A national grain reserve bags seed, feed and relief grain at its regional depots. Two people now stack each pallet by hand, and back injuries and missed shifts follow. The reserve is tendering for a column-type palletizing robot with its gripper. It takes filled sacks from a roller conveyor and stacks them on pallets inside a fenced cell. The fence, conveyors and control cabinet are bought separately. Co-operatives and mills will buy from the same contract, 150 robots a year in all.

The halls are dusty. Depot fitters do the upkeep with hand tools, so wear parts must be catalogue sizes that more than one firm sells.

The maker is a medium-sized machine builder. It cuts, folds, welds, machines, grinds and paints in house, and has suppliers for castings, forgings, extrusions, mouldings, gears, heat treatment, drives and pneumatics.

| Need | Target or limit |
|---|---|
| Sack | to 50 kg; to 450 mm wide and 700 long; 50 to 140 thick |
| Conveyor (given) | rollers 50 mm across at 80 mm pitch |
| Rate | 400 sacks an hour, pallet a quarter turn from the conveyor |
| Sack centres | 1,200 to 1,700 mm from the column's axis, over 250° |
| Stack | from a pallet deck at 150 mm to 2,000 mm above the floor |
| Placing | within 10 mm |
| Standing area | 1,000 × 1,000 mm |
| Height | 4,000 mm |
| Mass | 1,800 kg |
| Supply | 400 V, 5 kW; air at 6 bar |
| Air or power fails | the sack stays held |
| Arm's suspension breaks | the arm falls no more than 300 mm |
| Stopping | category 1, IEC 60204-1 |
| Price | 40,000 euros with gripper |

# The design

**What hangs at the end of the arm**

A sack weighs 50 kg. I allow 50 kg for the gripper and 35 kg for what carries and turns it, so 135 kg travels in and out. I size for a wrist at 1,900 mm, which leaves room for a pallet set down carelessly. There the 135 kg alone has 490 kg m² about the column. With arm and column I estimate 790. At 400 sacks an hour, a cycle may last 9 s.

**An arm that doesn't fold**

A folding arm with an elbow sweeps less floor. But its elbow must carry 135 kg at about 0.95 m, or 1.26 kN m, and needs a large bearing and reducer out on the moving arm. I choose a fixed arm with a slide under it: two rails, two belts and a small motor at the root. The price aim favours this. The cost is that the tip always sweeps about 2.2 m.

The arm is two folded channels of 5 mm steel, each closed on its inner side by a 4 mm wall. The root sees about 3.4 kN m, which makes about 20 MPa even where the shaft's hole is cut. The hand's weight bends the arm by about 0.6 mm. Heavier sheet would only add mass, and the counterweight would have to match it.

**A lift that a 2 kW motor can carry**

The loaded arm weighs about 315 kg, or 3.1 kN. A 2 kW motor through 30:1 and a pulley of 89.1 mm radius gives 6.4 × 30 × 0.9 / 0.0891 = 1.94 kN continuously. Hung directly, the arm needs a bigger motor, and 2.5 kW merely to rise at 0.8 m/s. A 228 kg counterweight leaves 87 kg, or 0.85 kN. The four motors then total 4.65 kW. Steel plate costs less than motor, gearbox and drive.

A chain would need oil above sacks of food, so a steel-cord toothed belt, 55 mm wide, joins arm and weight. The weight runs inside the column. Two size 35 rails guide the carriage, with blocks 280 mm apart. The 3.5 kN m at full reach puts about 6.3 kN on each block, which is rated at 49.5 kN.

**If the belt breaks**

The column's open front is closed by rungs at 200 mm pitch, which also stiffen it in twist. A sprung pawl under the carriage leans on the taut belt. When the belt goes slack, the pawl swings in and lands on the next rung. The drop is one pitch and a little more while it swings, which brings about 690 J. If the arm is already sinking at 0.8 m/s, its speed adds 100 J and some 50 mm of fall, which makes about 950 J. The rung takes it by bending up to 15 mm, at some 65 kN or 21 times the arm's weight. By proportion each rail block then sees about 130 kN and the arm's root 420 MPa: the catch must be softer, and the rungs closer. The falling counterweight crushes two tubes at the column's foot.

**Turning, and stopping the turn**

A reducer on the column's axis would fill the space that the cables need. I use a slewing ring with outer teeth and a 290 mm bore; the motor stands on the turntable beside the column. The ratio is 32 × 108/18 = 192. With a generous 210 kg m² for the drive's own inertia, a quarter turn in 2 s asks 1,000 × 1.57 = 1.57 kN m, and the drive peaks at 2.49. That is 9.2 kN at the teeth. Over the 31 mm where the faces overlap, it gives about 190 MPa at the pinion's roots, so the pinion is hardened 42CrMo4. A felt gear greases it.

At 90°/s the loaded column holds 975 J and its drive an estimated 260 J. A shock absorber of 1,360 J covers both, but not the 260 J more if the drive still pushes at its peak: a stronger one is needed. The drawn one's 30 kN or so acts at 472 mm, and that moment loads each of eight floor anchors with about 3.6 kN of shear. An 880 mm base has room for them.

**Slide and wrist**

The reach motor's 1.7 kN peak stops 135 kg from 1 m/s in about 40 mm, the distance from limit switch to buffer. The buffer's 100 J covers what reaction time leaves of 68 J. The wrist gives 91 N m. Turning gripper and sack by 90° in 1.4 s asks about 20. The slide's main plates are aluminium, since their mass counts in slewing and again in the counterweight.

Whoever teaches the robot stands inside the fence, where the wrist's gears could draw in a finger. So a bent hood and a back cover, both of 2 mm aluminium, close the space between the slide's cheeks. The union's hose and cable enter by a slot 20 mm wide, 120 mm above the gears.

**Lifting a sack off rollers**

Suction leaks through woven sacks, and side clamps squeeze soft ones out of shape. Tines pass between the rollers: 14 mm rods at 80 mm pitch leave 8 mm on each side. Two jaws of seven swing under the sack, and a plate presses it from above. Each tine carries 36 N of sack, and at most 36 N from the plate. Even with both at its tip, the shank sees about 145 MPa at its cross hole. A 450 mm sack lies along the tine, with a lever of about 120 mm instead of 200, which leaves room for hard braking. Type 304 stainless yields at about 205 MPa and won't rust against food. Fatigue at that hole has to be worked out.

A 63 mm cylinder pushes each jaw shut with 1,870 N × 43 mm = 81 N m. A sack that rests on the tips asks 35. With about 10 lost to friction, 35 is left for the plate, or 500 N over the two jaws, so a pressure reducer holds its force there. A hard stop while sinking nearly doubles the sack's 35, so a lower setting has to be worked out.

**Plate, welds and late machining**

At 150 a year and this price, I cut plate and weld it; patterns for castings this tall would cost more than they save. Welding pulls a frame further out of true than a rail or ring allows. So the ring's, lift rails' and arm rails' seats are milled or ground after welding. Small shafts and housings are turned; gripper blocks are sawn or milled from bar.

**Cables and hoses**

The column turns 290°, so a rotary cable chain in the base does without a costly slip ring for motor power. Two more chains serve lift and reach. At the wrist, a small rotary union with a slip ring passes air and 24 V down a hollow spindle, so no hose or cable twists as the gripper turns.

**Putting it together, and keeping it running**

Base, ring and turntable come first, then the bolted-down column. Rails, counterweight, pulleys and belt follow, then the carriage. Arm and gripper are built on benches and bolted on. Two jack screws at the foot tension the lift belt. For a belt change, and for every other job inside the column, the counterweight stands on two bars through the back plate. They come with the robot, though not yet in the model, and its manual asks for them before the hatch is opened. Ball bearings are sealed against dust. The buyer must say whether grain dust makes the halls explosion zones; motors and switches aren't specified for that.

**Check against the brief**

| Target | Verdict |
|---|---|
| Sack | 50 kg open until tine fatigue and jaw force are worked out; width and thickness met: over 480 mm between the jaws, 38 to 163 under the press plate. At 700 long it overhangs the tines by 103 at each end: to be tested |
| Conveyor | met at the given pitch, 8 mm beside each tine; its side frames must leave the opening tips 710 mm |
| Rate | to be tested; the planned motion takes 7.3 s for 85°, about 490 an hour |
| Sack centres | met: 1,080 to 1,900 mm near the floor, over 290° |
| Stack | met: opening tines dip to 84 mm above the floor, and their underside rises to 2,418 |
| Placing | to be tested; slew gear play gives 1.3 mm at 1,700 |
| Standing area, height | met: 880 × 880, 3,555 mm |
| Mass | met at an estimated 1,600 kg |
| Supply | 400 V and 6 bar met; 5 kW to be tested, since the motors' 4.65 kW is at their shafts, before losses |
| Sack held | to be tested for how long: check valves lock the jaws' air in, and all four axes have brakes |
| Fall | not shown for a broken belt: about 220 mm onto a rung from rest and 270 from full speed, plus 15 of bending, but the catch is too hard; missed if the lift gearbox fails |
| Stopping | to be tested with the cabinet |
| Wear parts | met for belts, ball bearings, rails and jaw cylinders; slewing ring, wrist bearing, press cylinder and rotary union to be confirmed; missed for the slew pinion and the wrist's two gears, which are made to drawing; all three must become catalogue gears of the same module and teeth, with strength and bores worked out again; upkeep with hand tools to be tried |
| Price | not shown until costed; served by welded plate, the fixed arm, the counterweight and the rotary chain |

Weak spots that stay open:

- The counterweight has no catch of its own. If someone leaves out the two bars, only the belt holds its 228 kg. It needs a catch that a slack belt trips.
- The pawl senses only a slack belt. If the lift gearbox fails, the belt stays taut and the arm sinks under its 87 kg surplus. The head shaft needs its own spring-closed brake, tripped when shaft and motor turn out of step; 76 N m merely holds the arm, and the torque to stop it within 300 mm has to be worked out.
- Below the lowest rung the arm lands on its buffers, harder than their rating. At worst it brings about 950 J, so the two lower ones, with their stop blocks and screws, must take at least 475 J each. When the carriage touches them, the rails run on for only 49 mm below its blocks, so it must stop within 48 mm; buffers, blocks and screws have to be worked out for that.
- The controller alone keeps the gripper off the column and base. Switches must back up its keep-out zones.
- Belts have no guards but the fence. Whoever teaches the robot stands inside it, so the foot pulley needs a screwed-on sheet cover. At the arm's lowest, the pawl's tip comes down in front of that pulley, to about 435 mm above the floor; the cover's shape has to be worked out around it.
- The wrist gears are greased by hand, with their back cover off.

The model that follows doesn't have these changes yet. I hold back its release for the brake, the softer arm catch, the counterweight's bars and catch, the zone switches, the stronger shock absorbers, the lower buffers and their stops, the foot pulley's cover and the catalogue gears, and until tine fatigue and jaw force are worked out.

design.py (build123d, millimetres) builds the pieces and their assembly, and ends with product, the parts list, where each made piece names the folder of its shop programs. Its other words: bodies: what moves as one, the first standing still; joins: how the copies of a body hold; joints: a tree, each at 0 in the pose drawn; stops: copies that meet at the end of a range; loops: pins that close a linkage; couples: gears, screws, belts and cables; cables: drawn only; order: each copy with the way it comes from, and how far; show: about six seconds of the product at work; stands: false if it is held, hung or bolted down; mounted: what a wall, door or bench holds; bends: pressed aside as the other moves; carries: the load of its use; yearly: how many are made in a year; spec: the ratings, loads, sizes and flows of such a product; drives: what moves each axis; tools: tool points with their payload. Part 1 of 6:

FILE: design.py
"""Four-axis column bag palletizer: slew, lift, reach and wrist, with a clamshell tine gripper."""
import math
from collections import namedtuple
from functools import cache

from build123d import *


X, Y, Z, NX, NY, NZ = (1, 0, 0), (0, 1, 0), (0, 0, 1), (-1, 0, 0), (0, -1, 0), (0, 0, -1)
UP, DOWN = (Align.CENTER, Align.CENTER, Align.MIN), (Align.CENTER, Align.CENTER, Align.MAX)
SIDES = (-1, 1)  # near, far

# ---------------------------------------------------------------- standards
PITCH = {5: 0.8, 6: 1, 8: 1.25, 10: 1.5, 12: 1.75, 16: 2}  # ISO 261, coarse
CLEAR = {5: 5.5, 6: 6.6, 8: 9, 10: 11, 12: 13.5, 16: 17.5}  # ISO 273, medium
HEAD = {5: 8.5, 6: 10, 8: 13, 10: 16, 12: 18, 16: 24}  # ISO 4762
SOCKET = {5: 4, 6: 5, 8: 6, 10: 8, 12: 10, 16: 14}
SINK = {5: 10, 6: 11, 8: 15, 10: 18, 12: 20, 16: 26}  # DIN 974 counterbores
KEY = {14: (5, 5, 3), 16: (5, 5, 3), 19: (6, 6, 3.5), 22: (6, 6, 3.5), 25: (8, 7, 4), 40: (12, 8, 5), 55: (16, 10, 6)}  # DIN 6885: width, height, depth in the shaft
BALL = {"6204": (20, 47, 14), "6205": (25, 52, 15), "6209": (45, 85, 19)}  # ISO 15: bore, outside, width
LEAD = 0.5  # lead-in chamfer
SLIP, TIGHT, SEAT_PLAY = 0.04, 0.012, 0.015  # off a pilot; on a bearing's ground journal (k5); in its seat (H7)
PIN_PRESS, PIN_SLIP = -0.02, 0.03  # a reamer under and over the size of its dowel
K_RADIUS = 1.25  # inside bend radius over thickness

# Lift and reach run from buffer to buffer. The controller stops 45 short of each, and a limit switch trips BRAKING short of it.
SLEW_RANGE, LIFT_RANGE, REACH_RANGE, WRIST_RANGE = (-130, 160), (-570, 1820), (-985, 305), (-190, 170)
BRAKING = 40  # from full speed at peak force, the lift needs 34 and the reach 37
SLEW_TRIP, OVERRUN = 2, 8  # degrees from an end of the slew's range to its switch, and to its shock absorber
BASE_TURN, GRIPPER_TURN = 10, 10
JAW_SWING, PRESS_STROKE = 60, 125

# ---------------------------------------------------------------- base
BASE_W, BASE_T, BASE_R = 880, 20, 70
ANCHOR_D, ANCHOR_SQUARE, ANCHOR_IN = 22, 780, 300  # eight M20 anchors
DRUM_R, DRUM_T, DRUM_H, DRUM_GAP = 380, 8, 174, 46
DECK_R, DECK_T, DECK_HOLE = 430, 25, 360
DECK_Z = BASE_T + DRUM_H
DECK_SEAT, RING_SEAT = 560, 2  # across the slewing ring's milled seat in the deck; the depth of that and of the turntable's
TOOLING_D, DECK_TOOLING, TABLE_TOOLING, CARRIAGE_TOOLING = 7, 660, ((-250, 220), (-180, 180)), (140, 220)  # holes that hold these plates on the mill
SLOT_R, SLOT_W, SLOT_AT, SLOT_ARC = 398, 30, 276, 40  # a slew switch trips where it finds this slot in the deck
RIB_T, RIB_TOE, RIB_LIP = 12, 535, 15
POST_R, POST_H, POST_T, POST_AT = (445, 500), 500, 30, -45
FRAME_W, FRAME_Y, WINDOW, WINDOW_Z = 290, 343, (220, 100), 95  # the connector panel's frame in the drum's back
PANEL_SIZE, PANEL_SCREWS = (260, 134), (240, 110)
SOCKET_PITCH, SOCKET_ROWS, SOCKET_THREAD = 42, 50, (20, 1.5)
EARTH_AT, EARTH_X, EARTH_STUD = 14, -205, (16, 22)  # M8 earth studs in panel frame and foot plate
ZERO_R, ZERO_D, ZERO_AT = 350, 12, 90  # a pin through table and deck gives the slew's zero
PAN_D, PAN_H, PAN_T, PAN_GATE, PAN_PCD = 350, 145, 3, 70, 320  # rotary cable chain
WINDER_D, WINDER_GATE, WINDER_TUBE, WINDER_FLANGE = 120, 50, 60, 10

# ---------------------------------------------------------------- slew
RING_Z = DECK_Z + DECK_T - RING_SEAT
RING_BORE, RING_RACE, RING_PLAY, RING_H, RING_STEP = 290, 400, 0.2, 36, 9  # the race's pilot is f9 in H9
RING_PCD, RING_BOLTS, RING_SINK = (335, 470), 24, 17
SLEW_MODULE, RING_TEETH, PINION_TEETH, FELT_TEETH, SLEW_BACKLASH = 5, 108, 18, 25, 0.1  # the last comes off each gear
TABLE_R, TABLE_T, TABLE_HOLE = 433, 25, 240
TABLE_Z = RING_Z + RING_STEP + RING_H - RING_SEAT
TABLE_TOP = TABLE_Z + TABLE_T
ACCESS_THREAD, ACCESS_AT = (26, 1.5), 90  # the ring gear's bolts are checked through this plugged hole as the table turns
BRIDGE_L, BRIDGE_W, BRIDGE_T, BRIDGE_SCREWS = 290, 90, 5, 266  # carries the cables' clamp on the slew's axis
BUNDLE_D, BUNDLE_CLAMP, BUNDLE_SCREWS = 42.2, (60, 96, 25), 78
SKIRT_T, SKIRT_H, SKIRT_Z, SKIRT_ARC, SKIRT_SCREWS = 2, 55, 221, 179.8, (15, 65, 115, 165)
SKIRT_SCREW_Z = TABLE_Z + 8
PINION_AT, FELT_AT = -95, 185
PINION_Z, PINION_FACE, PINION_L, PINION_HUB, PINION_BORE = 222, 36, 54, 62, 40
PINION_RECESS, END_WASHER = (54, 11), (52, 8)
FELT_Z, FELT_FACE, FELT_BORE, FELT_THREAD, FELT_INLET = 227, 24, 14, (16, 1.5), 20
FELT_CLIP = (12, 23, 1.3)  # DIN 6799: groove, outside, thickness
GREASE_R, GREASE_AT, GREASE_BLOCK, GREASE_SCREWS, GREASE_PITCH = 410, 238, (30, 60, 25), 46, 20
RACE_INLET = (-125, 0, 25)
REDUCER_D, REDUCER_FLANGE, REDUCER_PILOT, REDUCER_PCD = 180, (190, 15), (110, 8), 165
REDUCER_H, ADAPTER_W, ADAPTER_H = 105, 140, 110
SLEW_RATIO, LIFT_RATIO, REACH_RATIO, WRIST_RATIO = 32, 30, 10, 20  # of the bought gearboxes
# The loaded column brings 975 J at full speed and its drive 260 J more; a shock absorber takes that with about 30 kN.
STOP_R, STOP_Z, ABSORBER_THREAD, ABSORBER_STROKE = 472, 249, (45, 1.5), 50  # behind the column
ABSORBER_NOSE, ABSORBER_TAIL, ABSORBER_NUT = 90, 105, (58, 10)  # from the face of its collar
EAR_W, EAR_T, EAR_HOLE = 72, 25, 47
SHOE_T, SHOE_HEEL, SHOE_RIM, SHOE_BOLTS, SHOE_DOWEL = 25, (350, 90), 7, ((372, 62), (408, 30)), (400, 78)

# ---------------------------------------------------------------- column
FOOT_T, FOOT_RIM, FOOT_HOLE = 20, 10, 372
FOOT_TOP = TABLE_TOP + FOOT_T
FOOT_BOLT_X, FOOT_BOLT_PITCH, FOOT_DOWEL = (-310, 203), (50, 60), (-185, 140)  # six behind the column, six just inside its front
FOOT_HEEL = (-335, 150)
COLUMN_HALF, SIDE_T, COLUMN_TOP, COLUMN_FRONT = 190, 10, 3550, 230
COLUMN_IN = COLUMN_HALF - SIDE_T
BACK_FOOT, BACK_HEAD, BACK_CHAMFER, FRONT_CHAMFER = -285, -160, (30, 12), (40, 60)
SEAM_Z = 2400  # sides and back are butt welded from two lengths that fit the laser's table
BACK_T, BACK_INSET = 8, 6
BACK_LEAN = math.atan((BACK_HEAD - BACK_FOOT) / (COLUMN_TOP - BACK_CHAMFER[1] - FOOT_TOP))
PARK_HOLE, PARK_AT = 26, (80, 311)  # two bars through the back plate and over a rung carry the counterweight for all work inside the column and for shipping
HOIST_BLOCK, HOIST_X, HOIST_DEEP = (60, 25, 45), 125, 28  # under the cap, for two M16 hoist rings
STILE_W, STILE_T, STILE_FACE, STILE_TOP = 80, 25, 180, 3530
STILE_SEAT = (46, 0.4)  # width and depth of the rail's ground seat, whose floor is STILE_FACE
RUNG_T, RUNG_H, RUNG_X, RUNG_Z, RUNG_PITCH, RUNGS = 20, 35, 167, 600, 200, 14
RUNG_L = 2 * (COLUMN_IN - STILE_W)
CAP_T, CAP_SCREW_X = 2, (-105, 170)
HATCH_X, HATCH_Z, HATCH_W, HATCH_H, HATCH_T, HATCH_EDGE, HATCH_OPENING = 80, 715, 190, 430, 2, 12, (116, 360)
GLAND_AT, GLAND_THREAD = ((-235, 575), (-190, 635), (-145, 695)), (20, 1.5)
HOOK_L, HOOK_H, HOOK_GAP, HOOK_T, FRONT_HOOKS, BACK_HOOKS = 92, 24, 16, 12, (30, (1000, 1550, 2100, 2650)), (-222, (650, 1050, 1450))
GROMMET_HOLE, GROMMET_WALL, NEAR_GROMMET, FAR_GROMMET, HUB_GROMMET = 60, 2.5, (75, 2840), (-150, 2130), (-115, 390)

# ---------------------------------------------------------------- lift
Rail = namedtuple("Rail", "length width high waist pitch count screw sink top gap block_w block_l steel_l grid deep")
LIFT_RAIL = Rail(2880, 34, 29, 25, 80, 36, 8, 12, 55, 7.5, 70, 112.4, 80, 50, 12)  # size 35
ARM_RAIL = Rail(1680, 23, 22, 16.6, 60, 28, 6, 9, 40, 5.5, 48, 84, 58, 35, 8)  # size 25
LIFT_RAIL_Y, LIFT_RAIL_Z = COLUMN_IN - STILE_W / 2, 2050
Belt = namedtuple("Belt", "pitch teeth span width back land depth root tip ease face flange rim")
LIFT_BELT = Belt(14, 40, 215, 55, 2.6, 1.4, 6, 9.1, 5, 1.3, 60, 194, 4)  # ISO 13050 H14M; span: teeth from axis to axis; ease: the chamfer that clears a tooth's fillet
ARM_BELT = Belt(8, 30, 217, 30, 1.5, 0.7, 3.4, 5.2, 3, 0.7, 34, 83, 2)  # ISO 13050 H8M
LIFT_R, ARM_R = (b.pitch * b.teeth / (2 * math.pi) for b in (LIFT_BELT, ARM_BELT))
CARRIAGE_X, CARRIAGE_T, CARRIAGE_W, CARRIAGE_H, CARRIAGE_Z = STILE_FACE + LIFT_RAIL.top, 20, 390, 410, 1425
BLOCK_SPREAD = 280
CARRIAGE_LAND, LAND_RELIEF = 5, 1  # it stands between the blocks' milled seats, and the near blocks bear on its edge
PACKER_T = 15  # between the belt's back and the carriage
BELT_X = CARRIAGE_X - CARRIAGE_LAND - PACKER_T  # the back of its front run
HEAD_X, HEAD_Z = BELT_X - LIFT_BELT.back - LIFT_R, 3420
FOOT_Z = HEAD_Z - LIFT_BELT.span * LIFT_BELT.pitch
Clamp = namedtuple("Clamp", "length width thick screw along across")
LIFT_CLAMP, ARM_CLAMP = Clamp(200, 100, 25, 8, (-56, -28, 28, 56), 78), Clamp(50, 50, 15, 5, (-16, 16), 40)
TOOTH_PLAY, KEY_HOLE = 0.3, 15  # in a clamp's slots; a key reaches the carriage clamp's screws through these holes
EASE_R, EASE_SHORT = 1.9, 1.1  # the chamfer's run-out at each end of a slot, and its centre from the belt's edge
CLAMP_Z, WEIGHT_CLAMP_Z = HEAD_Z - 147 * LIFT_BELT.pitch, HEAD_Z - 66 * LIFT_BELT.pitch
HEAD_SHAFT_D, HEAD_STUB_D, HEAD_SHOULDER, HEAD_STUB_END = 55, 40, 181, 335
HEAD_KEYS = ((55, 0, 63), (40, -275, 80))  # shaft, middle, length
Housing = namedtuple("Housing", "d thick spigot inset sunk bearing bore screw pcd sink")
HEAD_HOUSING = Housing(170, 20, 110, 9, 0, "6209", 72, 10, 140, 10)
ARM_HOUSING = Housing(180, 20, 90, 4, 2, "6205", 44, 5, 120, 9)
BEARING_ROOM, BEARING_FLOAT = 2, 0.2  # behind each outer ring; shims, chosen to suit the width of the weldment, leave the second
SHIM_BORE = {"6205": 42, "6209": 65}  # DIN 988
AXLE_D, AXLE_END, AXLE_SLOT, TAKE_UP = 40, 32, 46, 16
JACK_Y, JACK_SINK, JACK_ROOM = 165, 10, 16  # two screws draw the foot axle down and tension the belt
TAKE_UP_W, TAKE_UP_H, TAKE_UP_T, TAKE_UP_R, TAKE_UP_BOLTS, TAKE_UP_WASHER = 124, 136, 12, 30, (50, 84), (20, 10.5, 2)
IDLER_SLEEVE, PULLEY_HUB = (60, 104), (100, 22)
WEIGHT_W, WEIGHT_H, WEIGHT_T, WEIGHT_Z = 300, 570, 40, 2360  # the last is its underside, which stays off the rests through the upper buffers' whole stroke
HANGER_T, HANGER_H, CHEEK_WEIGHT_W = 20, 420, 85  # the front plates are lower, and stay under the head shaft
HANGER_X = HEAD_X - LIFT_R - LIFT_BELT.back  # its front face
TIE_Y, TIE_Z, ROLLER_Z, ROLLER_D, ROLLER_FLANGE = 107.5, (100, 350), (60, 510), 50, 64
GUIDE_W, GUIDE_T, GUIDE_Z, GUIDE_PLAY = 28, 20, (495, 3530), 1
REST_W, REST_WALL, REST_Y, REST_BEAM_H, REST_BEAM_Z = 40, 3, 125, 60, 325
GUIDE_X = HANGER_X - HANGER_T - 1.5 * WEIGHT_T
PAWL_T, PAWL_Y, PAWL_PIVOT, PAWL_FEELER, PAWL_SWING = 12, 40, (242, 1192), -130, 11  # fall arrest
PAWL_PIN, PAWL_TAB, PAWL_PLAY, PLUNGER_UP, PLUNGER_L, PLUNGER_OUT = (12, 80), (35, 48), 1, 50, 43, 1.5
# The lift brings 175 J to two buffers at each end, and the reach 63 J to one.
STOP_T, STOP_W, STOP_H, STOP_SCREWS, STOP_BUFFER = 30, 45, 90, 23, 58
BUFFER_D, BUFFER_H, BUFFER_PLATE = 50, 50, 4
LIMIT_L, LIMIT_NOSE, LIMIT_X = 50, 12, 212  # a limit switch looks across the way of what passes it

# ---------------------------------------------------------------- arm
ARM_Z, ARM_HALF, ARM_TIP = 1450, 190, 2180
BEAM_H, BEAM_W, BEAM_T, BEAM_SOLE = 180, 70, 5, 50
ROOT_X, ROOT_T, ROOT_H = CARRIAGE_X + CARRIAGE_T, 12, 340
ROOT_BOLT_Y = (-140, -92, -45, 45, 92, 140)
TIP_T, TIP_RIB_T, TIP_SCREWS = 10, 12, (170, 110)
BEAM_X, BEAM_END = ROOT_X + ROOT_T, ARM_TIP - TIP_T
GAP_HALF = ARM_HALF - BEAM_W
WALL_T, WALL_H, WALL_R, WALL_END, WALL_HOLE = 4, BEAM_H - 2 * BEAM_T, 56, 2126, 44
TIE_LAND = 4
HOOD_T, HOOD_PATH = 3, ((0, 62), (60, 62), (125, 25), (125, -80))  # from the root plate, about the arm's middle
PAD_W, PAD_T, PAD_SHOULDER, PAD_X, ARM_RAIL_Y, ARM_RAIL_X = 45, 12, 3, (380, 2180), 164, 1290
PAD_Z = ARM_Z - BEAM_H / 2 - PAD_T
SHAFT_X, ARM_BELT_Y, CROSS_D, CROSS_STUB, CROSS_END = 352, 155, 32, 22, 295
CROSS_KEYS = ((25, -160, 36), (25, 160, 36), (22, -260, 63))
IDLER_X = SHAFT_X + ARM_BELT.span * ARM_BELT.pitch
FORK_W, FORK_H, FORK_GAP, FORK_NOSE, FORK_THROAT, FORK_BACK, FORK_PIN, FORK_SCREWS = 58, 44, 42, 16, 50, 78, 12, 24
TRAY_X, TRAY_W, TRAY_LIP, TRAY_T = (480, 2150), 122, 30, 3
SWITCH_LUG_W, SWITCH_LUG_T, SWITCH_LUG_Y = 30, 8, 206  # under the tray
CHAIN_W, CHAIN_H, CHAIN_WALL, CHAIN_BAND, CHAIN_PITCH, CHAIN_WINDOW, CHAIN_SCREWS = 85, 30, 8, 5, 48, 22, 45
ARM_CHAIN_R, ARM_CHAIN_Y, ARM_CHAIN_Z, ARM_CHAIN_LOOP, ARM_CHAIN_ENDS = 75, 255, 1470, 1925, (1400, 1600)
LIFT_CHAIN_R, LIFT_CHAIN_X, LIFT_CHAIN_Y, LIFT_CHAIN_LOOP, LIFT_CHAIN_ENDS = 100, 30, 247.5, 990, (1975, 1435)
CHAIN_END, BRACKET_CHEEK = 25, 3  # from a chain's end to its screws
ANGLE_LEGS, ANGLE_W, ANGLE_T, ANGLE_SCREWS = (105, 100), 50, 3, (95, 24)

# ---------------------------------------------------------------- slide and wrist
WRIST_X = 1640
SLIDE_X, SLIDE_W, SLIDE_T, SLIDE_BLOCKS = (-190, 155), 380, 20, 110
SLIDE_TOP = PAD_Z - ARM_RAIL.top
CHEEK_T, CHEEK_Y, CHEEK_H, CHEEK_FRONT, CHEEK_R, CHEEK_SCREWS = 12, 104, 180, 120, 110, (-170, -50, 50, 100)
CHEEK_DOWEL_X, CHEEK_DOWEL, CHEEK_DOWEL_IN = -110, (6, 20), 9  # one under and one over each cheek hold the wrist gears' centres
SHELF_T, SHELF_FRONT, SHELF_SCREWS = 12, -22, (-170, -45)
SHELF_TOP = SLIDE_TOP + CHEEK_H + SHELF_T
COVER_T, COVER_HALF, COVER_SCREWS = 2, CHEEK_Y + CHEEK_T / 2, 100  # hood and back cover shut in the wrist's gears
HOOD_SCREWS, HOOD_SLOT = (-6, 35), (68, 20)  # x of the upper and height of the front screws; the slot's end and width
BLADE_T, BLADE_Y, BLADE_HEAD, BLADE_SCREWS, BLADE_SPREAD = 10, 133, 16, (-16, 0, 16), 8 * ARM_BELT.pitch
BLADE_H = ARM_Z - ARM_R - ARM_BELT.back - SLIDE_TOP
CHAIN_PLATE_T, CHAIN_PLATE_X, CHAIN_PLATE_Y, CHAIN_PLATE_R, CHAIN_PLATE_HOLE = 3, (-190, 10), (92, 302), 70, 40
CHAIN_PLATE_Z = ARM_CHAIN_Z + ARM_CHAIN_R + CHAIN_H / 2
ROLLER_RING = (55, 85, 120, 15)  # crossed rollers: bore, rollers' circle, outside, width
ROLLER_PCD, ROLLER_SCREWS, ROLLER_SEAT, SLIDE_HOLE = (65, 105), 8, 5, 90
WRIST_MODULE, WHEEL_TEETH, WRIST_PINION_TEETH, WRIST_BACKLASH = 2, 80, 20, 0.1
WRIST_CENTRES = WRIST_MODULE * (WHEEL_TEETH + WRIST_PINION_TEETH) / 2
WHEEL_FACE, WHEEL_HUB, WHEEL_PILOT, HOSE_BORE, HOME_R = 20, (80, 12), 6, 40, 68
WRIST_PINION = (24, 32, 44, 16)  # face, hub, length, bore
BEARING_Z = SLIDE_TOP - ROLLER_SEAT
WHEEL_Z = BEARING_Z + ROLLER_RING[3]
WRIST_PINION_Z = WHEEL_Z + WHEEL_HUB[1] - 2
BELL_D, BELL_L = 70, 115
SPINDLE_D, SPINDLE_WINDOW = 82, (25, 85)
UNION_D, UNION_H, UNION_FLANGE, UNION_PCD, UNION_PILOT = 70, 90, (100, 10), 88, 4
UNION_ARM, UNION_ARM_Z, UNION_BOX, UNION_BOX_X = 100, (18, 22), (30, 40, 45), 60
TOOL_Z, TOOL_D, TOOL_T, TOOL_PILOT, TOOL_PCD, TOOL_DOWEL = 1043, 150, 18, (80, 5), 125, 10

# ---------------------------------------------------------------- gripper: x along the bag, y across it
MOUNT_L, MOUNT_W, MOUNT_T, MOUNT_SCREWS = 290, 304, 15, (-125, -45, 45, 125)
BAR_L, BAR_W, BAR_H, BAR_Y = 560, 30, 40, 137
BAR_TOP = TOOL_Z - MOUNT_T
END_T, END_HALF, END_SHOULDER = 12, 240, 25
JAW_Y, JAW_Z, JAW_SHAFT_D, JAW_SHOULDER = 200, 900, 25, 274
PILLOW_W, PILLOW_H, PILLOW_T, PILLOW_SCREWS, PILLOW_BORE = 80, 70, 24, 62, 40
SWING_T, SWING_X, SWING_HUB, SWING_FOOT, SWING_NECK, CROSS_PIN = 12, 200, 24, (60, -100), 15, 6
TINE_BAR, TINE_BAR_L, TINE_BAR_SCREWS = 30, 540, 16
TINE_D, TINE_PITCH, TINES, TINE_DROP, TINE_REACH, TINE_BEND = 14, 80, 7, 150, 200, 35
BAFFLE_T, BAFFLE_PATH, BAFFLE_SCREWS = 2, ((0, -50), (0, 24), (-36, 100)), (-260, -120, 120, 260)
LEVER_T, LEVER_L, LEVER_TIP = 20, 50, 18
CYLINDER_X, CYLINDER_W, CYLINDER_L, CYLINDER_CAP, CYLINDER_BORE, CYLINDER_STROKE, CYLINDER_ROD = 150, 75, 171, 40, 63, 50, 20  # ISO 15552
CYLINDER_EYE, CYLINDER_EYE_W, CYLINDER_PIN, ROD_END_L, ROD_END_W, ROD_WASHER = 32, 39.6, 16, 64, 21, (30, 17, 3)
LUG_L, LUG_W, LUG_H, LUG_ROOF, LUG_SLOT, LUG_CHEEK, LUG_SCREWS = 70, 30, 62, 16, 40.2, 9.5, 20
PRESS_BODY, PRESS_HEAD, PRESS_SCREWS, PRESS_RODS = (54, 120, PRESS_STROKE + 66), 12, (30, 100), 86
PRESS_L, PRESS_T, PRESS_PATH = 400, 3, ((-130, 20), (-100, 0), (100, 0), (130, 20))
VALVE_BOX, VALVE_AT, VALVE_SCREWS = (170, 80, 175), (55, -150), 120
HOSE_HOLE, HOSE_HOLE_AT = 50, (-95, -75)
EYE_AT, EYE_THREAD, EYE_HOLE = (72, 62), (18, 1), 40  # laser bag sensor

# ---------------------------------------------------------------- bought drives
Servo = namedtuple("Servo", "flange pilot shaft stub pcd screw length")
SLEW_SERVO, LIFT_SERVO = Servo(130, 110, 22, 55, 145, 8, 250), Servo(130, 110, 22, 55, 145, 8, 230)
REACH_SERVO, WRIST_SERVO = Servo(80, 70, 19, 35, 90, 6, 150), Servo(60, 50, 14, 30, 70, 5, 145)
Gearbox = namedtuple("Gearbox", "d drop width neck reach pilot bore pcd screw servo sink offset start", defaults=(6, 0, 45))
LIFT_BOX = Gearbox(170, 30, 130, 124, 290, HEAD_HOUSING.bore, HEAD_STUB_D, 140, 10, LIFT_SERVO)
STAGE_D, STAGE_FLANGES = 146, (-150, -105, -60)  # of the lift's gearbox, from its motor
REACH_BOX = Gearbox(180, 0, 100, 76, 122, ARM_HOUSING.bore, CROSS_STUB, 140, 8, REACH_SERVO, offset=35, start=20)
WRIST_BOX = Gearbox(156, 0, 100, 58, 102, BELL_D, WRIST_PINION[3], 126, 6, WRIST_SERVO, sink=2)
HUB_SIZE, HUB_SCREWS, HUB_SINK, COLUMN_HUB, ARM_HUB_X = (130, 30, 18), 114, 3, (-160, 470), 640  # sensor hubs
PLUG_THREADS, PLUG_L = (17, 12), 30  # power and brake; encoder


# ================================================================ helpers
def polar(r, angle, z=None):
    point = (r * math.cos(math.radians(angle)), r * math.sin(math.radians(angle)))
    return point if z is None else (*point, z)


def ring(pcd, count, z=None, start=0):
    return [polar(pcd / 2, start + 360 * k / count, z) for k in range(count)]


def grid(xs, ys, z):
    return [(x, y, z) for x in xs for y in ys]


def pair(spacing, middle=0):
    return (middle - spacing / 2, middle + spacing / 2)


def at(x, y, z, up=Z, right=None):
    """The place whose z points along up and whose x points along right."""
    return Plane((x, y, z), right or (Y if abs(up[0]) > 0.99 else X if abs(up[2]) > 0.99 or not up[0] else Z), up).location


# A row of a piece's hole table. kind: plain, tap or ream; way: the drill's; sink: diameter and depth of a counterbore for that screw.
Holes = namedtuple("Holes", "kind d points depth way blind sink pitch", defaults=(NZ, False, None, None))


def clear(screw, points, depth, way=NZ, sink=0):
    return Holes("plain", CLEAR[screw], points, depth, way, sink=(SINK[screw], sink) if sink else None)


def tapped(screw, points, depth, way=NZ, blind=False, pitch=None):
    return Holes("tap", screw, points, depth, way, blind, pitch=pitch or PITCH[screw])


def core_size(row):
    """The drill of a row, and how deep its full diameter goes."""
    if row.kind == "tap":
        return round(row.d - row.pitch + 0.01, 1), row.depth + 3 * row.pitch * row.blind
    return round(row.d - 0.2 if row.d <= 13 else row.d - 0.5, 1) if row.kind == "ream" else row.d, row.depth


def drill(table):
    """Cuts a hole table into the piece that is being built."""
    for row in table:
        core, deep = core_size(row)
        with Locations(*[at(*p, tuple(-v for v in row.way)) for p in row.points]):
            Cylinder(row.d / 2, row.depth, align=DOWN, mode=Mode.SUBTRACT)
            if row.sink:
                Cylinder(row.sink[0] / 2, row.sink[1], align=DOWN, mode=Mode.SUBTRACT)
            if row.blind:
                Cylinder(core / 2, deep, align=DOWN, mode=Mode.SUBTRACT)
                with Locations((0, 0, -deep)):
                    Cone(0, core / 2, 0.3 * core, align=DOWN, mode=Mode.SUBTRACT)


def rod(d, z0, z1, mode=Mode.ADD):
    with Locations((0, 0, min(z0, z1))):
        Cylinder(d / 2, abs(z1 - z0), align=UP, mode=mode)


def slab(xs, ys, zs, mode=Mode.ADD):
    with Locations(tuple(sum(v) / 2 for v in (xs, ys, zs))):
        Box(*(abs(v[1] - v[0]) for v in (xs, ys, zs)), mode=mode)


def bore(d, top, bottom):
    """A seat with its lead-in at the top."""
    rod(d, top, bottom, Mode.SUBTRACT)
    with Locations((0, 0, top)):
        Cone(d / 2, d / 2 + LEAD, LEAD, align=DOWN, mode=Mode.SUBTRACT)


def steps(*rows):
    """A turned outline (radius, z) from rows (diameter, from, to), with a lead-in on every outer corner."""
    points = []
    for k, (d, z0, z1) in enumerate(rows):
        low, high = k == 0 or rows[k - 1][0] < d, k == len(rows) - 1 or rows[k + 1][0] < d
        points += [(d / 2 - LEAD, z0), (d / 2, z0 + LEAD)] if low else [(d / 2, z0)]
        points += [(d / 2, z1 - LEAD), (d / 2 - LEAD, z1)] if high else [(d / 2, z1)]
    return points


def hollow(*rows):
    """The same for a stepped bore."""
    return [(-r, z) for r, z in steps(*[(-d, z0, z1) for d, z0, z1 in rows])]


def half_section(outside, inside=None):
    with BuildSketch(Plane.XZ) as section:
        with BuildLine():
            Polyline(*outside, *(inside or [(0, outside[0][1]), (0, outside[-1][1])])[::-1], close=True)
        make_face()
    return section.sketch


def folded(path, thick, radius=None, plane=Plane.XY):
    """The section of a bent sheet. path: its corners on one face; the metal lies to the left of the way."""
    radius = radius or K_RADIUS * thick
    ways = [(Vector(b) - Vector(a)).normalized() for a, b in zip(path, path[1:])]
    lefts = [Vector(-w.Y, w.X) for w in ways]
    with BuildSketch(plane) as section:
        with BuildLine():
            ends = []
            for off in (0, thick):
                here = first = Vector(path[0]) + lefts[0] * off
                for k, corner in enumerate(path[1:-1]):
                    turn = math.atan2(ways[k].cross(ways[k + 1]).Z, ways[k].dot(ways[k + 1]))
                    back = (radius + thick * (turn > 0)) * math.tan(abs(turn) / 2)
                    start, stop = Vector(corner) - ways[k] * back + lefts[k] * off, Vector(corner) + ways[k + 1] * back + lefts[k + 1] * off
                    Line(here, start)
                    TangentArc(start, stop, tangent=ways[k])
                    here = stop
                ends.append((first, Vector(path[-1]) + lefts[-1] * off))
                Line(here, ends[-1][1])
            for a, b in zip(*ends):
                Line(a, b)
        make_face()
    return section.sketch


def gear_outline(module, teeth, backlash, z=0):
    """Involute teeth of 20 degrees, one of them on +x, with the root that a hob of ISO 53 B leaves."""
    pitch_r, pressure, nose = module * teeth / 2, math.radians(20), 0.3 * module
    base_r, tip_r, sunk = pitch_r * math.cos(pressure), pitch_r + module, 1.25 * module - nose
    aside = math.pi * module / 4 + backlash / 2 - sunk * math.tan(pressure) - nose / math.cos(pressure)
    involute = lambda a: math.tan(a) - a
    half = lambda r: math.degrees((math.pi * module - 2 * backlash) / (4 * pitch_r) + involute(pressure) - involute(math.acos(base_r / r)))

    def trochoid(roll):
        grown = 1 + nose / math.hypot(roll, sunk)
        x, y = roll * grown, pitch_r - sunk * grown
        return math.hypot(x, y), 180 / teeth - math.degrees(math.atan2(x, y) - (roll - aside) / pitch_r)

    root = [trochoid(f * sunk / math.tan(pressure)) for f in (0, 0.08, 0.2, 0.45, 0.7, 1)]
    flank = root[-1:] + [(r, half(r)) for r in (root[-1][0] + (tip_r - root[-1][0]) * f for f in (0.12, 0.35, 0.65, 1))]
    edges = []
    for k in range(teeth):
        middle = 360 * k / teeth
        edges += [Edge.make_spline([Vector(polar(r, middle + side * a, z)) for r, a in curve]) for side in SIDES for curve in (root, flank)]
        edges.append(Edge.make_three_point_arc(*[polar(tip_r, middle + s * half(tip_r), z) for s in (-1, 0, 1)]))
        edges.append(Edge.make_three_point_arc(*[polar(root[0][0], middle + a, z) for a in (root[0][1], 180 / teeth, 360 / teeth - root[0][1])]))
    return Wire(edges)


def tooth_gaps(module, teeth, backlash, z=0):
    return Face(Wire.make_circle(module * (teeth + 4) / 2, Plane.XY.offset(z)), [gear_outline(module, teeth, backlash, z)])


def keyway_top(d):
    return d / 2 + KEY[d][1] - KEY[d][2] + 0.3


def keyway(d, z0, z1):
    """In a hub, toward +x."""
    slab((0, keyway_top(d)), pair(KEY[d][0]), (z0, z1), Mode.SUBTRACT)


def key_outline(d, z, length):
    """A DIN 6885 A key on the floor of its seat, toward +x of a shaft along z."""
    with BuildSketch(Plane((d / 2 - KEY[d][2], 0, z), Z, X)) as outline:
        SlotOverall(length, KEY[d][0])
    return outline.sketch


def back_edge(z):
    return BACK_FOOT + (z - FOOT_TOP) * math.tan(BACK_LEAN)


def stations(rail):
    return [(k - (rail.count - 1) / 2) * rail.pitch for k in range(rail.count)]


# ================================================================ base and turntable
PAN_SCREWS = ring(PAN_PCD, 3, start=30)
BASE_HOLES = [
    Holes("plain", ANCHOR_D, [p for a, b in ((ANCHOR_SQUARE, 2 * ANCHOR_IN), (2 * ANCHOR_IN, ANCHOR_SQUARE)) for p in grid(pair(a), pair(b), BASE_T)], BASE_T),
    tapped(6, [(*p, BASE_T) for p in PAN_SCREWS], BASE_T),
]


def make_base_plate():
    with BuildPart() as plate:
        with BuildSketch():
            RectangleRounded(BASE_W, BASE_W, BASE_R)
        extrude(amount=BASE_T)
        drill(BASE_HOLES)
    return plate.part


def make_drum():
    with BuildPart() as drum:
        with BuildSketch(Plane.XZ):
            with Locations((DRUM_R - DRUM_T / 2, DRUM_H / 2)):
                Rectangle(DRUM_T, DRUM_H)
        revolve(axis=Axis.Z, revolution_arc=360 - DRUM_GAP)
    return drum.part


FRAME_HOLES = [tapped(6, grid(pair(PANEL_SCREWS[0]), pair(PANEL_SCREWS[1], WINDOW_Z), DRUM_T), DRUM_T), tapped(8, [(0, EARTH_AT, DRUM_T)], DRUM_T)]


def make_panel_frame():
    with BuildPart() as frame:
        with BuildSketch():
            Rectangle(FRAME_W, DRUM_H, align=(Align.CENTER, Align.MIN))
            with Locations((0, WINDOW_Z)):
                RectangleRounded(*WINDOW, 10, mode=Mode.SUBTRACT)
        extrude(amount=DRUM_T)
        drill(FRAME_HOLES)
    return frame.part


PANEL_HOLES = [tapped(SOCKET_THREAD[0], grid([k * SOCKET_PITCH for k in range(-2, 3)], pair(SOCKET_ROWS), DRUM_T), DRUM_T, pitch=SOCKET_THREAD[1]), clear(6, grid(*map(pair, PANEL_SCREWS), DRUM_T), DRUM_T)]


def make_connector_panel():
    # It comes off with its sockets, and so opens the drum
    with BuildPart() as panel:
        with BuildSketch():
            RectangleRounded(*PANEL_SIZE, 8)
        extrude(amount=DRUM_T)
        drill(PANEL_HOLES)
    return panel.part


def make_rib():
    with BuildPart() as rib:
        with BuildSketch():
            Polygon((0, 0), (RIB_TOE - DRUM_R, 0), (RIB_TOE - DRUM_R, RIB_LIP), (DECK_R - DRUM_R, DRUM_H), (0, DRUM_H), align=None)
        extrude(amount=RIB_T)
    return rib.part


def make_stop_post():
    inner, outer = (r - DRUM_R for r in POST_R)
    with BuildPart() as post:
        with BuildSketch() as outline:
            Polygon((0, 0), (RIB_TOE - DRUM_R, 0), (RIB_TOE - DRUM_R, RIB_LIP), (outer, DRUM_H), (outer, POST_H), (inner, POST_H), (inner, DRUM_H), (0, DRUM_H), align=None)
            fillet(outline.vertices().group_by(Axis.Y)[-1], RIB_T)
        extrude(amount=POST_T)
    return post.part


DECK_HOLES = [
    Holes("plain", TOOLING_D, ring(DECK_TOOLING, 4, DECK_T, 45), DECK_T),
    tapped(16, ring(RING_PCD[1], RING_BOLTS, DECK_T), DECK_T),
    Holes("ream", ZERO_D, [polar(ZERO_R, ZERO_AT, DECK_T)], DECK_T),
]


def make_deck():
    # The ring's seat is milled once the base is welded.
    with BuildPart() as deck:
        with BuildSketch():
            Circle(DECK_R)
            Circle(DECK_HOLE / 2, mode=Mode.SUBTRACT)
            SlotArc(CenterArc((0, 0), SLOT_R, SLOT_AT - SLOT_ARC / 2, SLOT_ARC, mode=Mode.PRIVATE), SLOT_W, mode=Mode.SUBTRACT)
        extrude(amount=DECK_T)
        rod(DECK_SEAT, DECK_T - RING_SEAT, DECK_T, Mode.SUBTRACT)
        drill(DECK_HOLES)
    return deck.part


# The stop shoe stands opposite the middle of the slew's range; each of its shock absorbers is square to the post at half stroke.
SHOE_AT = BASE_TURN + POST_AT - sum(SLEW_RANGE) / 2 + 180
SHOE_SPREAD = round(180 - (SLEW_RANGE[1] - SLEW_RANGE[0]) / 2 - OVERRUN - math.degrees(ABSORBER_STROKE / 2 / STOP_R))
EAR_AT = POST_T / 2 - ABSORBER_STROKE / 2 + ABSORBER_NOSE  # from the post's middle
SHOE_HOLES = [
    clear(16, [(x, s * y, SHOE_T) for x, y in SHOE_BOLTS for s in SIDES], SHOE_T),
    Holes("ream", 12 + PIN_SLIP, grid([SHOE_DOWEL[0]], pair(2 * SHOE_DOWEL[1]), SHOE_T), SHOE_T),
]


def make_stop_shoe():
    toes = [Vector(STOP_R + EAR_W / 2 + SHOE_RIM, -y).rotate(Axis.Z, SHOE_SPREAD) for y in (EAR_AT + EAR_T + SHOE_RIM, EAR_AT - SHOE_RIM)]
    half = [(toe.X, toe.Y) for toe in toes] + [SHOE_HEEL]
    with BuildPart() as shoe:
        with BuildSketch() as outline:
            Polygon(*half, *[(x, -y) for x, y in half[::-1]], align=None)
            fillet(outline.vertices(), SHOE_RIM)
        extrude(amount=SHOE_T)
        drill(SHOE_HOLES)
    return shoe.part


def make_stop_ear():
    with BuildPart() as ear:
        with BuildSketch():
            Circle(EAR_W / 2)
            Rectangle(EAR_W, TABLE_TOP - STOP_Z, align=(Align.CENTER, Align.MIN))
            Circle(EAR_HOLE / 2, mode=Mode.SUBTRACT)
        extrude(amount=EAR_T)
    return ear.part


def on_table(place, row):
    """Where the holes of a piece that stands on the turntable meet its top."""
    return [(*tuple((place * Pos(p)).position)[:2], TABLE_T) for p in row.points]


PINION_XY = polar(SLEW_MODULE * (RING_TEETH + PINION_TEETH) / 2, PINION_AT)
FELT_XY = tuple(a + b for a, b in zip(PINION_XY, polar(SLEW_MODULE * (FELT_TEETH + PINION_TEETH) / 2, FELT_AT)))
REDUCER_BOLTS = [(PINION_XY[0] + x, PINION_XY[1] + y) for x, y in ring(REDUCER_PCD, 4)]
FOOT_BOLTS = [(x, (k - 2.5) * pitch) for x, pitch in zip(FOOT_BOLT_X, FOOT_BOLT_PITCH) for k in range(6)]
FOOT_DOWELS = [(FOOT_DOWEL[0], s * FOOT_DOWEL[1]) for s in SIDES]
SLOT_HALF = round(SLOT_ARC / 2 + math.degrees(SLOT_W / 2 / SLOT_R))
SLEW_SWITCHES = [polar(SLOT_R, BASE_TURN + SLOT_AT - end - s * (SLOT_HALF + SLEW_TRIP)) for s, end in zip(SIDES, SLEW_RANGE)]
SHOE, GREASE = Rot(0, 0, SHOE_AT) * Pos(0, 0, TABLE_TOP), Rot(0, 0, GREASE_AT) * Pos(GREASE_R, 0, TABLE_TOP)
GREASE_HOLES = [clear(6, grid([0], pair(GREASE_SCREWS), GREASE_BLOCK[2]), GREASE_BLOCK[2])]
SKIRT_ANGLES = [half + a for half in (0, 180) for a in SKIRT_SCREWS]
TABLE_HOLES = [
    Holes("plain", TOOLING_D, grid(*TABLE_TOOLING, TABLE_T), TABLE_T),
    clear(16, ring(RING_PCD[0], RING_BOLTS, TABLE_T), TABLE_T),
    tapped(16, [(*p, TABLE_T) for p in FOOT_BOLTS] + on_table(SHOE, SHOE_HOLES[0]), TABLE_T),
    tapped(12, [(*p, TABLE_T) for p in REDUCER_BOLTS], TABLE_T),
    tapped(FELT_THREAD[0], [(*FELT_XY, TABLE_T)], TABLE_T, pitch=FELT_THREAD[1]),
    tapped(ACCESS_THREAD[0], [polar(RING_PCD[1] / 2, ACCESS_AT, TABLE_T)], TABLE_T, pitch=ACCESS_THREAD[1]),
    tapped(12, [(*p, TABLE_T) for p in SLEW_SWITCHES], TABLE_T, pitch=1),
    tapped(6, grid([0], pair(BRIDGE_SCREWS), TABLE_T) + on_table(GREASE, GREASE_HOLES[0]), TABLE_T),
    Holes("ream", ZERO_D, [polar(ZERO_R, ZERO_AT, TABLE_T)], TABLE_T),
    Holes("ream", 12 + PIN_PRESS, [(*p, TABLE_T) for p in FOOT_DOWELS] + on_table(SHOE, SHOE_HOLES[1]), TABLE_T),
    Holes("plain", CLEAR[10], grid([HEAD_X], pair(2 * JACK_Y), TABLE_T), JACK_ROOM, blind=True),
    *[tapped(5, [polar(TABLE_R, a, SKIRT_SCREW_Z - TABLE_Z)], 12, polar(-1, a, 0), blind=True) for a in SKIRT_ANGLES],
]


def make_turntable():
    # The seat that centres it on the ring's race and the bore for the reducer's pilot are milled in one holding: they set the gears' centres.
    with BuildPart() as table:
        with BuildSketch():
            Circle(TABLE_R)
            Circle(TABLE_HOLE / 2, mode=Mode.SUBTRACT)
            with Locations(PINION_XY):
                Circle(REDUCER_PILOT[0] / 2, mode=Mode.SUBTRACT)
        extrude(amount=TABLE_T)
        with Locations(at(0, 0, 0, NZ)):
            bore(RING_RACE, 0, -RING_SEAT)
        drill(TABLE_HOLES)
    return table.part


BRIDGE_HOLES = [clear(6, grid([0], pair(BRIDGE_SCREWS), BRIDGE_T), BRIDGE_T), clear(5, grid([0], pair(BUNDLE_SCREWS), BRIDGE_T), BRIDGE_T)]


def make_cable_bridge():
    with BuildPart() as bridge:
        with BuildSketch():
            RectangleRounded(BRIDGE_W, BRIDGE_L, 15)
            Circle(GROMMET_HOLE / 2, mode=Mode.SUBTRACT)
        extrude(amount=BRIDGE_T)
        drill(BRIDGE_HOLES)
    return bridge.part


SKIRT_HOLES = [clear(5, [polar(TABLE_R + SKIRT_T, a, SKIRT_SCREW_Z - SKIRT_Z)], SKIRT_T + 0.1, polar(-1, a, 0)) for a in SKIRT_SCREWS]


def make_gear_guard():
    with BuildPart() as guard:
        with BuildSketch(Plane.XZ):
            with Locations((TABLE_R + SKIRT_T / 2, SKIRT_H / 2)):
                Rectangle(SKIRT_T, SKIRT_H)
        revolve(axis=Axis.Z, revolution_arc=SKIRT_ARC)
        drill(SKIRT_HOLES)
    return guard.part


PINION_OUTSIDE = steps((SLEW_MODULE * (PINION_TEETH + 2), 0, PINION_FACE), (PINION_HUB, PINION_FACE, PINION_L))
PINION_INSIDE = hollow((PINION_RECESS[0], 0, PINION_RECESS[1]), (PINION_BORE, PINION_RECESS[1], PINION_L))


def make_slew_pinion():
    with BuildPart() as pinion:
        revolve(half_section(PINION_OUTSIDE, PINION_INSIDE), Axis.Z)
        extrude(tooth_gaps(SLEW_MODULE, PINION_TEETH, SLEW_BACKLASH), PINION_FACE, Z, mode=Mode.SUBTRACT)
        keyway(PINION_BORE, 0, PINION_L)
    return pinion.part


WASHER_OUTSIDE = steps((END_WASHER[0], 0, END_WASHER[1]))
WASHER_INSIDE = [(11.2, 0), (CLEAR[10] / 2, 11.2 - CLEAR[10] / 2), (CLEAR[10] / 2, END_WASHER[1])]  # ISO 10642 M10


def make_end_washer():
    with BuildPart() as washer:
        revolve(half_section(WASHER_OUTSIDE, WASHER_INSIDE), Axis.Z)
    return washer.part


STOP_HOLES = [clear(10, grid([0], pair(STOP_SCREWS), STOP_H), STOP_H), tapped(8, [(STOP_T / 2, 0, STOP_BUFFER)], STOP_T, NX)]


def make_stop_block():
    with BuildPart() as block:
        Box(STOP_T, STOP_W, STOP_H, align=UP)
        drill(STOP_HOLES)
    return block.part


# ================================================================ column; a side's sketch has the column's x and the height above the floor
FOOT_HOLES = [
    clear(16, [(*p, FOOT_T) for p in FOOT_BOLTS], FOOT_T),
    Holes("ream", 12 + PIN_SLIP, [(*p, FOOT_T) for p in FOOT_DOWELS], FOOT_T),
    tapped(10, grid([HEAD_X], pair(2 * JACK_Y), FOOT_T), FOOT_T),
    tapped(8, [(EARTH_X, 0, FOOT_T)], FOOT_T),
]


def make_foot_plate():
    half = [(COLUMN_FRONT + FOOT_RIM, COLUMN_HALF + FOOT_RIM), (BACK_FOOT - FOOT_RIM, COLUMN_HALF + FOOT_RIM), FOOT_HEEL]
    with BuildPart() as plate:
        with BuildSketch() as outline:
            Polygon(*half, *[(x, -y) for x, y in half[::-1]], align=None)
            fillet(outline.vertices(), FOOT_RIM)
            Circle(FOOT_HOLE / 2, mode=Mode.SUBTRACT)
        extrude(amount=FOOT_T)
        drill(FOOT_HOLES)
    return plate.part


HATCH_SCREWS = [(x, y) for x in pair(HATCH_W - 2 * HATCH_EDGE) for y in (*pair(HATCH_H - 2 * HATCH_EDGE), 0)]
TAKE_UP_SCREWS = [(x, y) for x in pair(TAKE_UP_BOLTS[0]) for y in pair(TAKE_UP_BOLTS[1])]
LIFT_STOP_Z = [CARRIAGE_Z + end + s * (CARRIAGE_H / 2 + BUFFER_H + STOP_T / 2) for s, end in zip(SIDES, LIFT_RANGE)]
LIFT_LIMIT_Z = [CARRIAGE_Z + end + s * ((BLOCK_SPREAD + LIFT_RAIL.steel_l) / 2 - BRAKING) for s, end in zip(SIDES, LIFT_RANGE)]  # a far rail block passes each
FIXED_ANGLE = (LIFT_CHAIN_X - LIFT_CHAIN_R - CHAIN_H / 2, LIFT_CHAIN_ENDS[0] - CHAIN_END)


def lower_side_holes(side):
    taps = lambda screw, points, **more: tapped(screw, [(x, z - FOOT_TOP, SIDE_T) for x, z in points], SIDE_T, **more)
    both = [taps(10, [(HEAD_X + x, FOOT_Z + z) for x, z in TAKE_UP_SCREWS])]
    if side < 0:
        return both + [taps(6, [(HATCH_X + x, HATCH_Z + z) for x, z in HATCH_SCREWS]), taps(GLAND_THREAD[0], GLAND_AT, pitch=GLAND_THREAD[1])]
    return both + [taps(12, [(LIMIT_X, LIFT_LIMIT_Z[0])], pitch=1), taps(5, [(x, COLUMN_HUB[1]) for x in pair(HUB_SCREWS, COLUMN_HUB[0])]),
                   taps(6, [(FIXED_ANGLE[0] - ANGLE_SCREWS[0], z) for z in pair(ANGLE_SCREWS[1], FIXED_ANGLE[1])])]


def lower_side(side):
    with BuildPart() as plate:
        with BuildSketch():
            with Locations((0, -FOOT_TOP)):
                Polygon((BACK_FOOT, FOOT_TOP), (COLUMN_FRONT, FOOT_TOP), (COLUMN_FRONT, SEAM_Z), (back_edge(SEAM_Z), SEAM_Z), align=None)
                with Locations((HEAD_X, FOOT_Z)):
                    SlotCenterToCenter(TAKE_UP, AXLE_SLOT, rotation=90, mode=Mode.SUBTRACT)
                if side < 0:
                    with Locations((HATCH_X, HATCH_Z)):
                        RectangleRounded(*HATCH_OPENING, 20, mode=Mode.SUBTRACT)
                else:
                    with Locations(FAR_GROMMET, HUB_GROMMET):
                        Circle(GROMMET_HOLE / 2, mode=Mode.SUBTRACT)
        extrude(amount=SIDE_T)
        drill(lower_side_holes(side))
    return plate.part


def upper_side_holes(side):
    holes = [
        tapped(HEAD_HOUSING.screw, [(HEAD_X + x, HEAD_Z - SEAM_Z + z, SIDE_T) for x, z in ring(HEAD_HOUSING.pcd, 4)], SIDE_T),
        tapped(5, grid(CAP_SCREW_X, [COLUMN_TOP - SEAM_Z], SIDE_T / 2), 12, NY, blind=True),
    ]
    return holes + [tapped(12, [(LIMIT_X, LIFT_LIMIT_Z[1] - SEAM_Z, SIDE_T)], SIDE_T, pitch=1)] * (side > 0)


def upper_side(side):
    with BuildPart() as plate:
        with BuildSketch():
            with Locations((0, -SEAM_Z)):
                Polygon((back_edge(SEAM_Z), SEAM_Z), (COLUMN_FRONT, SEAM_Z), (COLUMN_FRONT, COLUMN_TOP - FRONT_CHAMFER[1]), (COLUMN_FRONT - FRONT_CHAMFER[0], COLUMN_TOP),
                        (BACK_HEAD + BACK_CHAMFER[0] + 1, COLUMN_TOP), (BACK_HEAD, COLUMN_TOP - BACK_CHAMFER[1] - 1), align=None)
                with Locations((HEAD_X, HEAD_Z)):
                    Circle(HEAD_HOUSING.spigot / 2 + 0.3, mode=Mode.SUBTRACT)
                if side < 0:
                    with Locations(NEAR_GROMMET):
                        Circle(GROMMET_HOLE / 2, mode=Mode.SUBTRACT)
        extrude(amount=SIDE_T)
        drill(upper_side_holes(side))
    return plate.part


def make_near_lower_side():
    return lower_side(-1)


def make_far_lower_side():
    return lower_side(1)


def make_near_upper_side():
    return upper_side(-1)


def make_far_upper_side():
    return upper_side(1)


BACK_L = (COLUMN_TOP - BACK_CHAMFER[1] - FOOT_TOP) // 2  # two equal lengths


def make_back_plate():
    with BuildPart() as plate:
        slab(pair(2 * COLUMN_IN), (0, BACK_L), (0, BACK_T))
        drill([Holes("plain", PARK_HOLE, grid(pair(2 * PARK_AT[0]), [PARK_AT[1]], BACK_T), BACK_T)])
    return plate.part


HOIST_HOLES = [tapped(16, [(0, 0, 0)], HOIST_DEEP, blind=True)]


def make_hoist_block():
    with BuildPart() as block:
        Box(*HOIST_BLOCK, align=DOWN)
        drill(HOIST_HOLES)
    return block.part


STILE_L = STILE_TOP - FOOT_TOP

STILE_HOLES = [
    tapped(LIFT_RAIL.screw, grid([LIFT_RAIL_Z - FOOT_TOP + s for s in stations(LIFT_RAIL)], [0], STILE_T), STILE_T),
    tapped(10, grid([z - FOOT_TOP for z in LIFT_STOP_Z], pair(STOP_SCREWS), STILE_T), STILE_T),
]


def make_stile():
    # The column is welded and straightened, and both seats are then ground in one holding. The near rail is set to a straightedge, and the carriage aligns the far one.
    with BuildPart() as stile:
        slab((0, STILE_L), pair(STILE_W), (0, STILE_T))
        slab((0, STILE_L), pair(STILE_SEAT[0]), (STILE_T - STILE_SEAT[1], STILE_T), Mode.SUBTRACT)
        drill(STILE_HOLES)
    return stile.part


def make_rung():
    # Solid, and welded right through at both ends: under the pawl it bends at about 65 kN, and takes the arm's longest drop (690 J) in 11 mm.
    with BuildPart() as rung:
        Box(RUNG_T, RUNG_H, RUNG_L)
    return rung.part


def make_weight_guide():
    with BuildPart() as guide:
        Box(GUIDE_W, GUIDE_T, GUIDE_Z[1] - GUIDE_Z[0], align=UP)
    return guide.part


def make_rest_beam():
    with BuildPart() as beam:
        Box(REST_W, 2 * COLUMN_IN, REST_BEAM_H, align=UP)
    return beam.part


def make_weight_rest():
    # The counterweight stands on two of these tubes while its belt is off. If it falls from the top (5.4 kJ), they crumple by 35 at 80 kN each
    with BuildPart() as rest:
        with BuildSketch():
            RectangleRounded(REST_W, REST_W, 1.5 * REST_WALL)
            RectangleRounded(REST_W - 2 * REST_WALL, REST_W - 2 * REST_WALL, REST_WALL / 2, mode=Mode.SUBTRACT)
        extrude(amount=GUIDE_Z[0] - REST_BEAM_Z - REST_BEAM_H)
    return rest.part


def make_cable_hook():
    # Welded inside a side plate, it keeps the rising cables, which are tied to it, off the counterweight
    with BuildPart() as hook:
        with BuildSketch() as outline:
            Polygon((0, 0), (HOOK_H, 0), (HOOK_H, HOOK_GAP), (HOOK_L, HOOK_GAP), (HOOK_L, HOOK_H), (0, HOOK_H), align=None)
            fillet([v for v in outline.vertices() if v.Y > 0], 3)
        extrude(amount=HOOK_T)
    return hook.part


CAP_PATH = ((BACK_HEAD, -BACK_CHAMFER[1]), (BACK_HEAD + BACK_CHAMFER[0], 0), (COLUMN_FRONT - FRONT_CHAMFER[0], 0))
CAP_HOLES = [clear(5, [(x, CAP_T, z) for x in CAP_SCREW_X for z in pair(2 * COLUMN_HALF - SIDE_T)], CAP_T, NY)]


def make_cap():
    with BuildPart() as cap:
        extrude(folded(CAP_PATH, CAP_T), COLUMN_HALF + 3, both=True)
        drill(CAP_HOLES)
    return cap.part


def make_hatch():
    with BuildPart() as hatch:
        with BuildSketch():
            RectangleRounded(HATCH_W, HATCH_H, 4)
        extrude(amount=HATCH_T)
        drill([clear(6, [(*p, HATCH_T) for p in HATCH_SCREWS], HATCH_T)])
    return hatch.part


# ================================================================ lift
def housing_outside(h):
    return steps((h.spigot, -h.inset, 0), (h.d, 0, h.thick))


def housing_inside(h):
    floor = -h.inset + h.sunk + BALL[h.bearing][2] + BEARING_ROOM
    return hollow((BALL[h.bearing][1] + SEAT_PLAY, -h.inset, floor), (h.bore, floor, h.thick))  # H7 seat, in which the ball bearing slides


def housing_holes(h, box):
    return [clear(h.screw, ring(h.pcd, 4, h.thick), h.thick, sink=h.sink), tapped(box.screw, ring(box.pcd, 4, h.thick, box.start), h.thick)]


def housing(h, box):
    with BuildPart() as body:
        revolve(half_section(housing_outside(h), housing_inside(h)), Axis.Z)
        drill(housing_holes(h, box))
    return body.part


def make_head_housing():
    return housing(HEAD_HOUSING, LIFT_BOX)


JOURNAL_END = HEAD_SHOULDER + BALL["6209"][2] + 2
HEAD_SHAFT = steps((HEAD_STUB_D - SLIP / 2, -HEAD_STUB_END, -JOURNAL_END), (BALL["6209"][0] + TIGHT, -JOURNAL_END, -HEAD_SHOULDER),
                   (HEAD_SHAFT_D, -HEAD_SHOULDER, HEAD_SHOULDER), (BALL["6209"][0] + TIGHT, HEAD_SHOULDER, JOURNAL_END))


def make_head_shaft():
    with BuildPart() as shaft:
        revolve(half_section(HEAD_SHAFT), Axis.Z)
        for d, z, length in HEAD_KEYS:
            extrude(key_outline(d, z, length), d, mode=Mode.SUBTRACT)
    return shaft.part
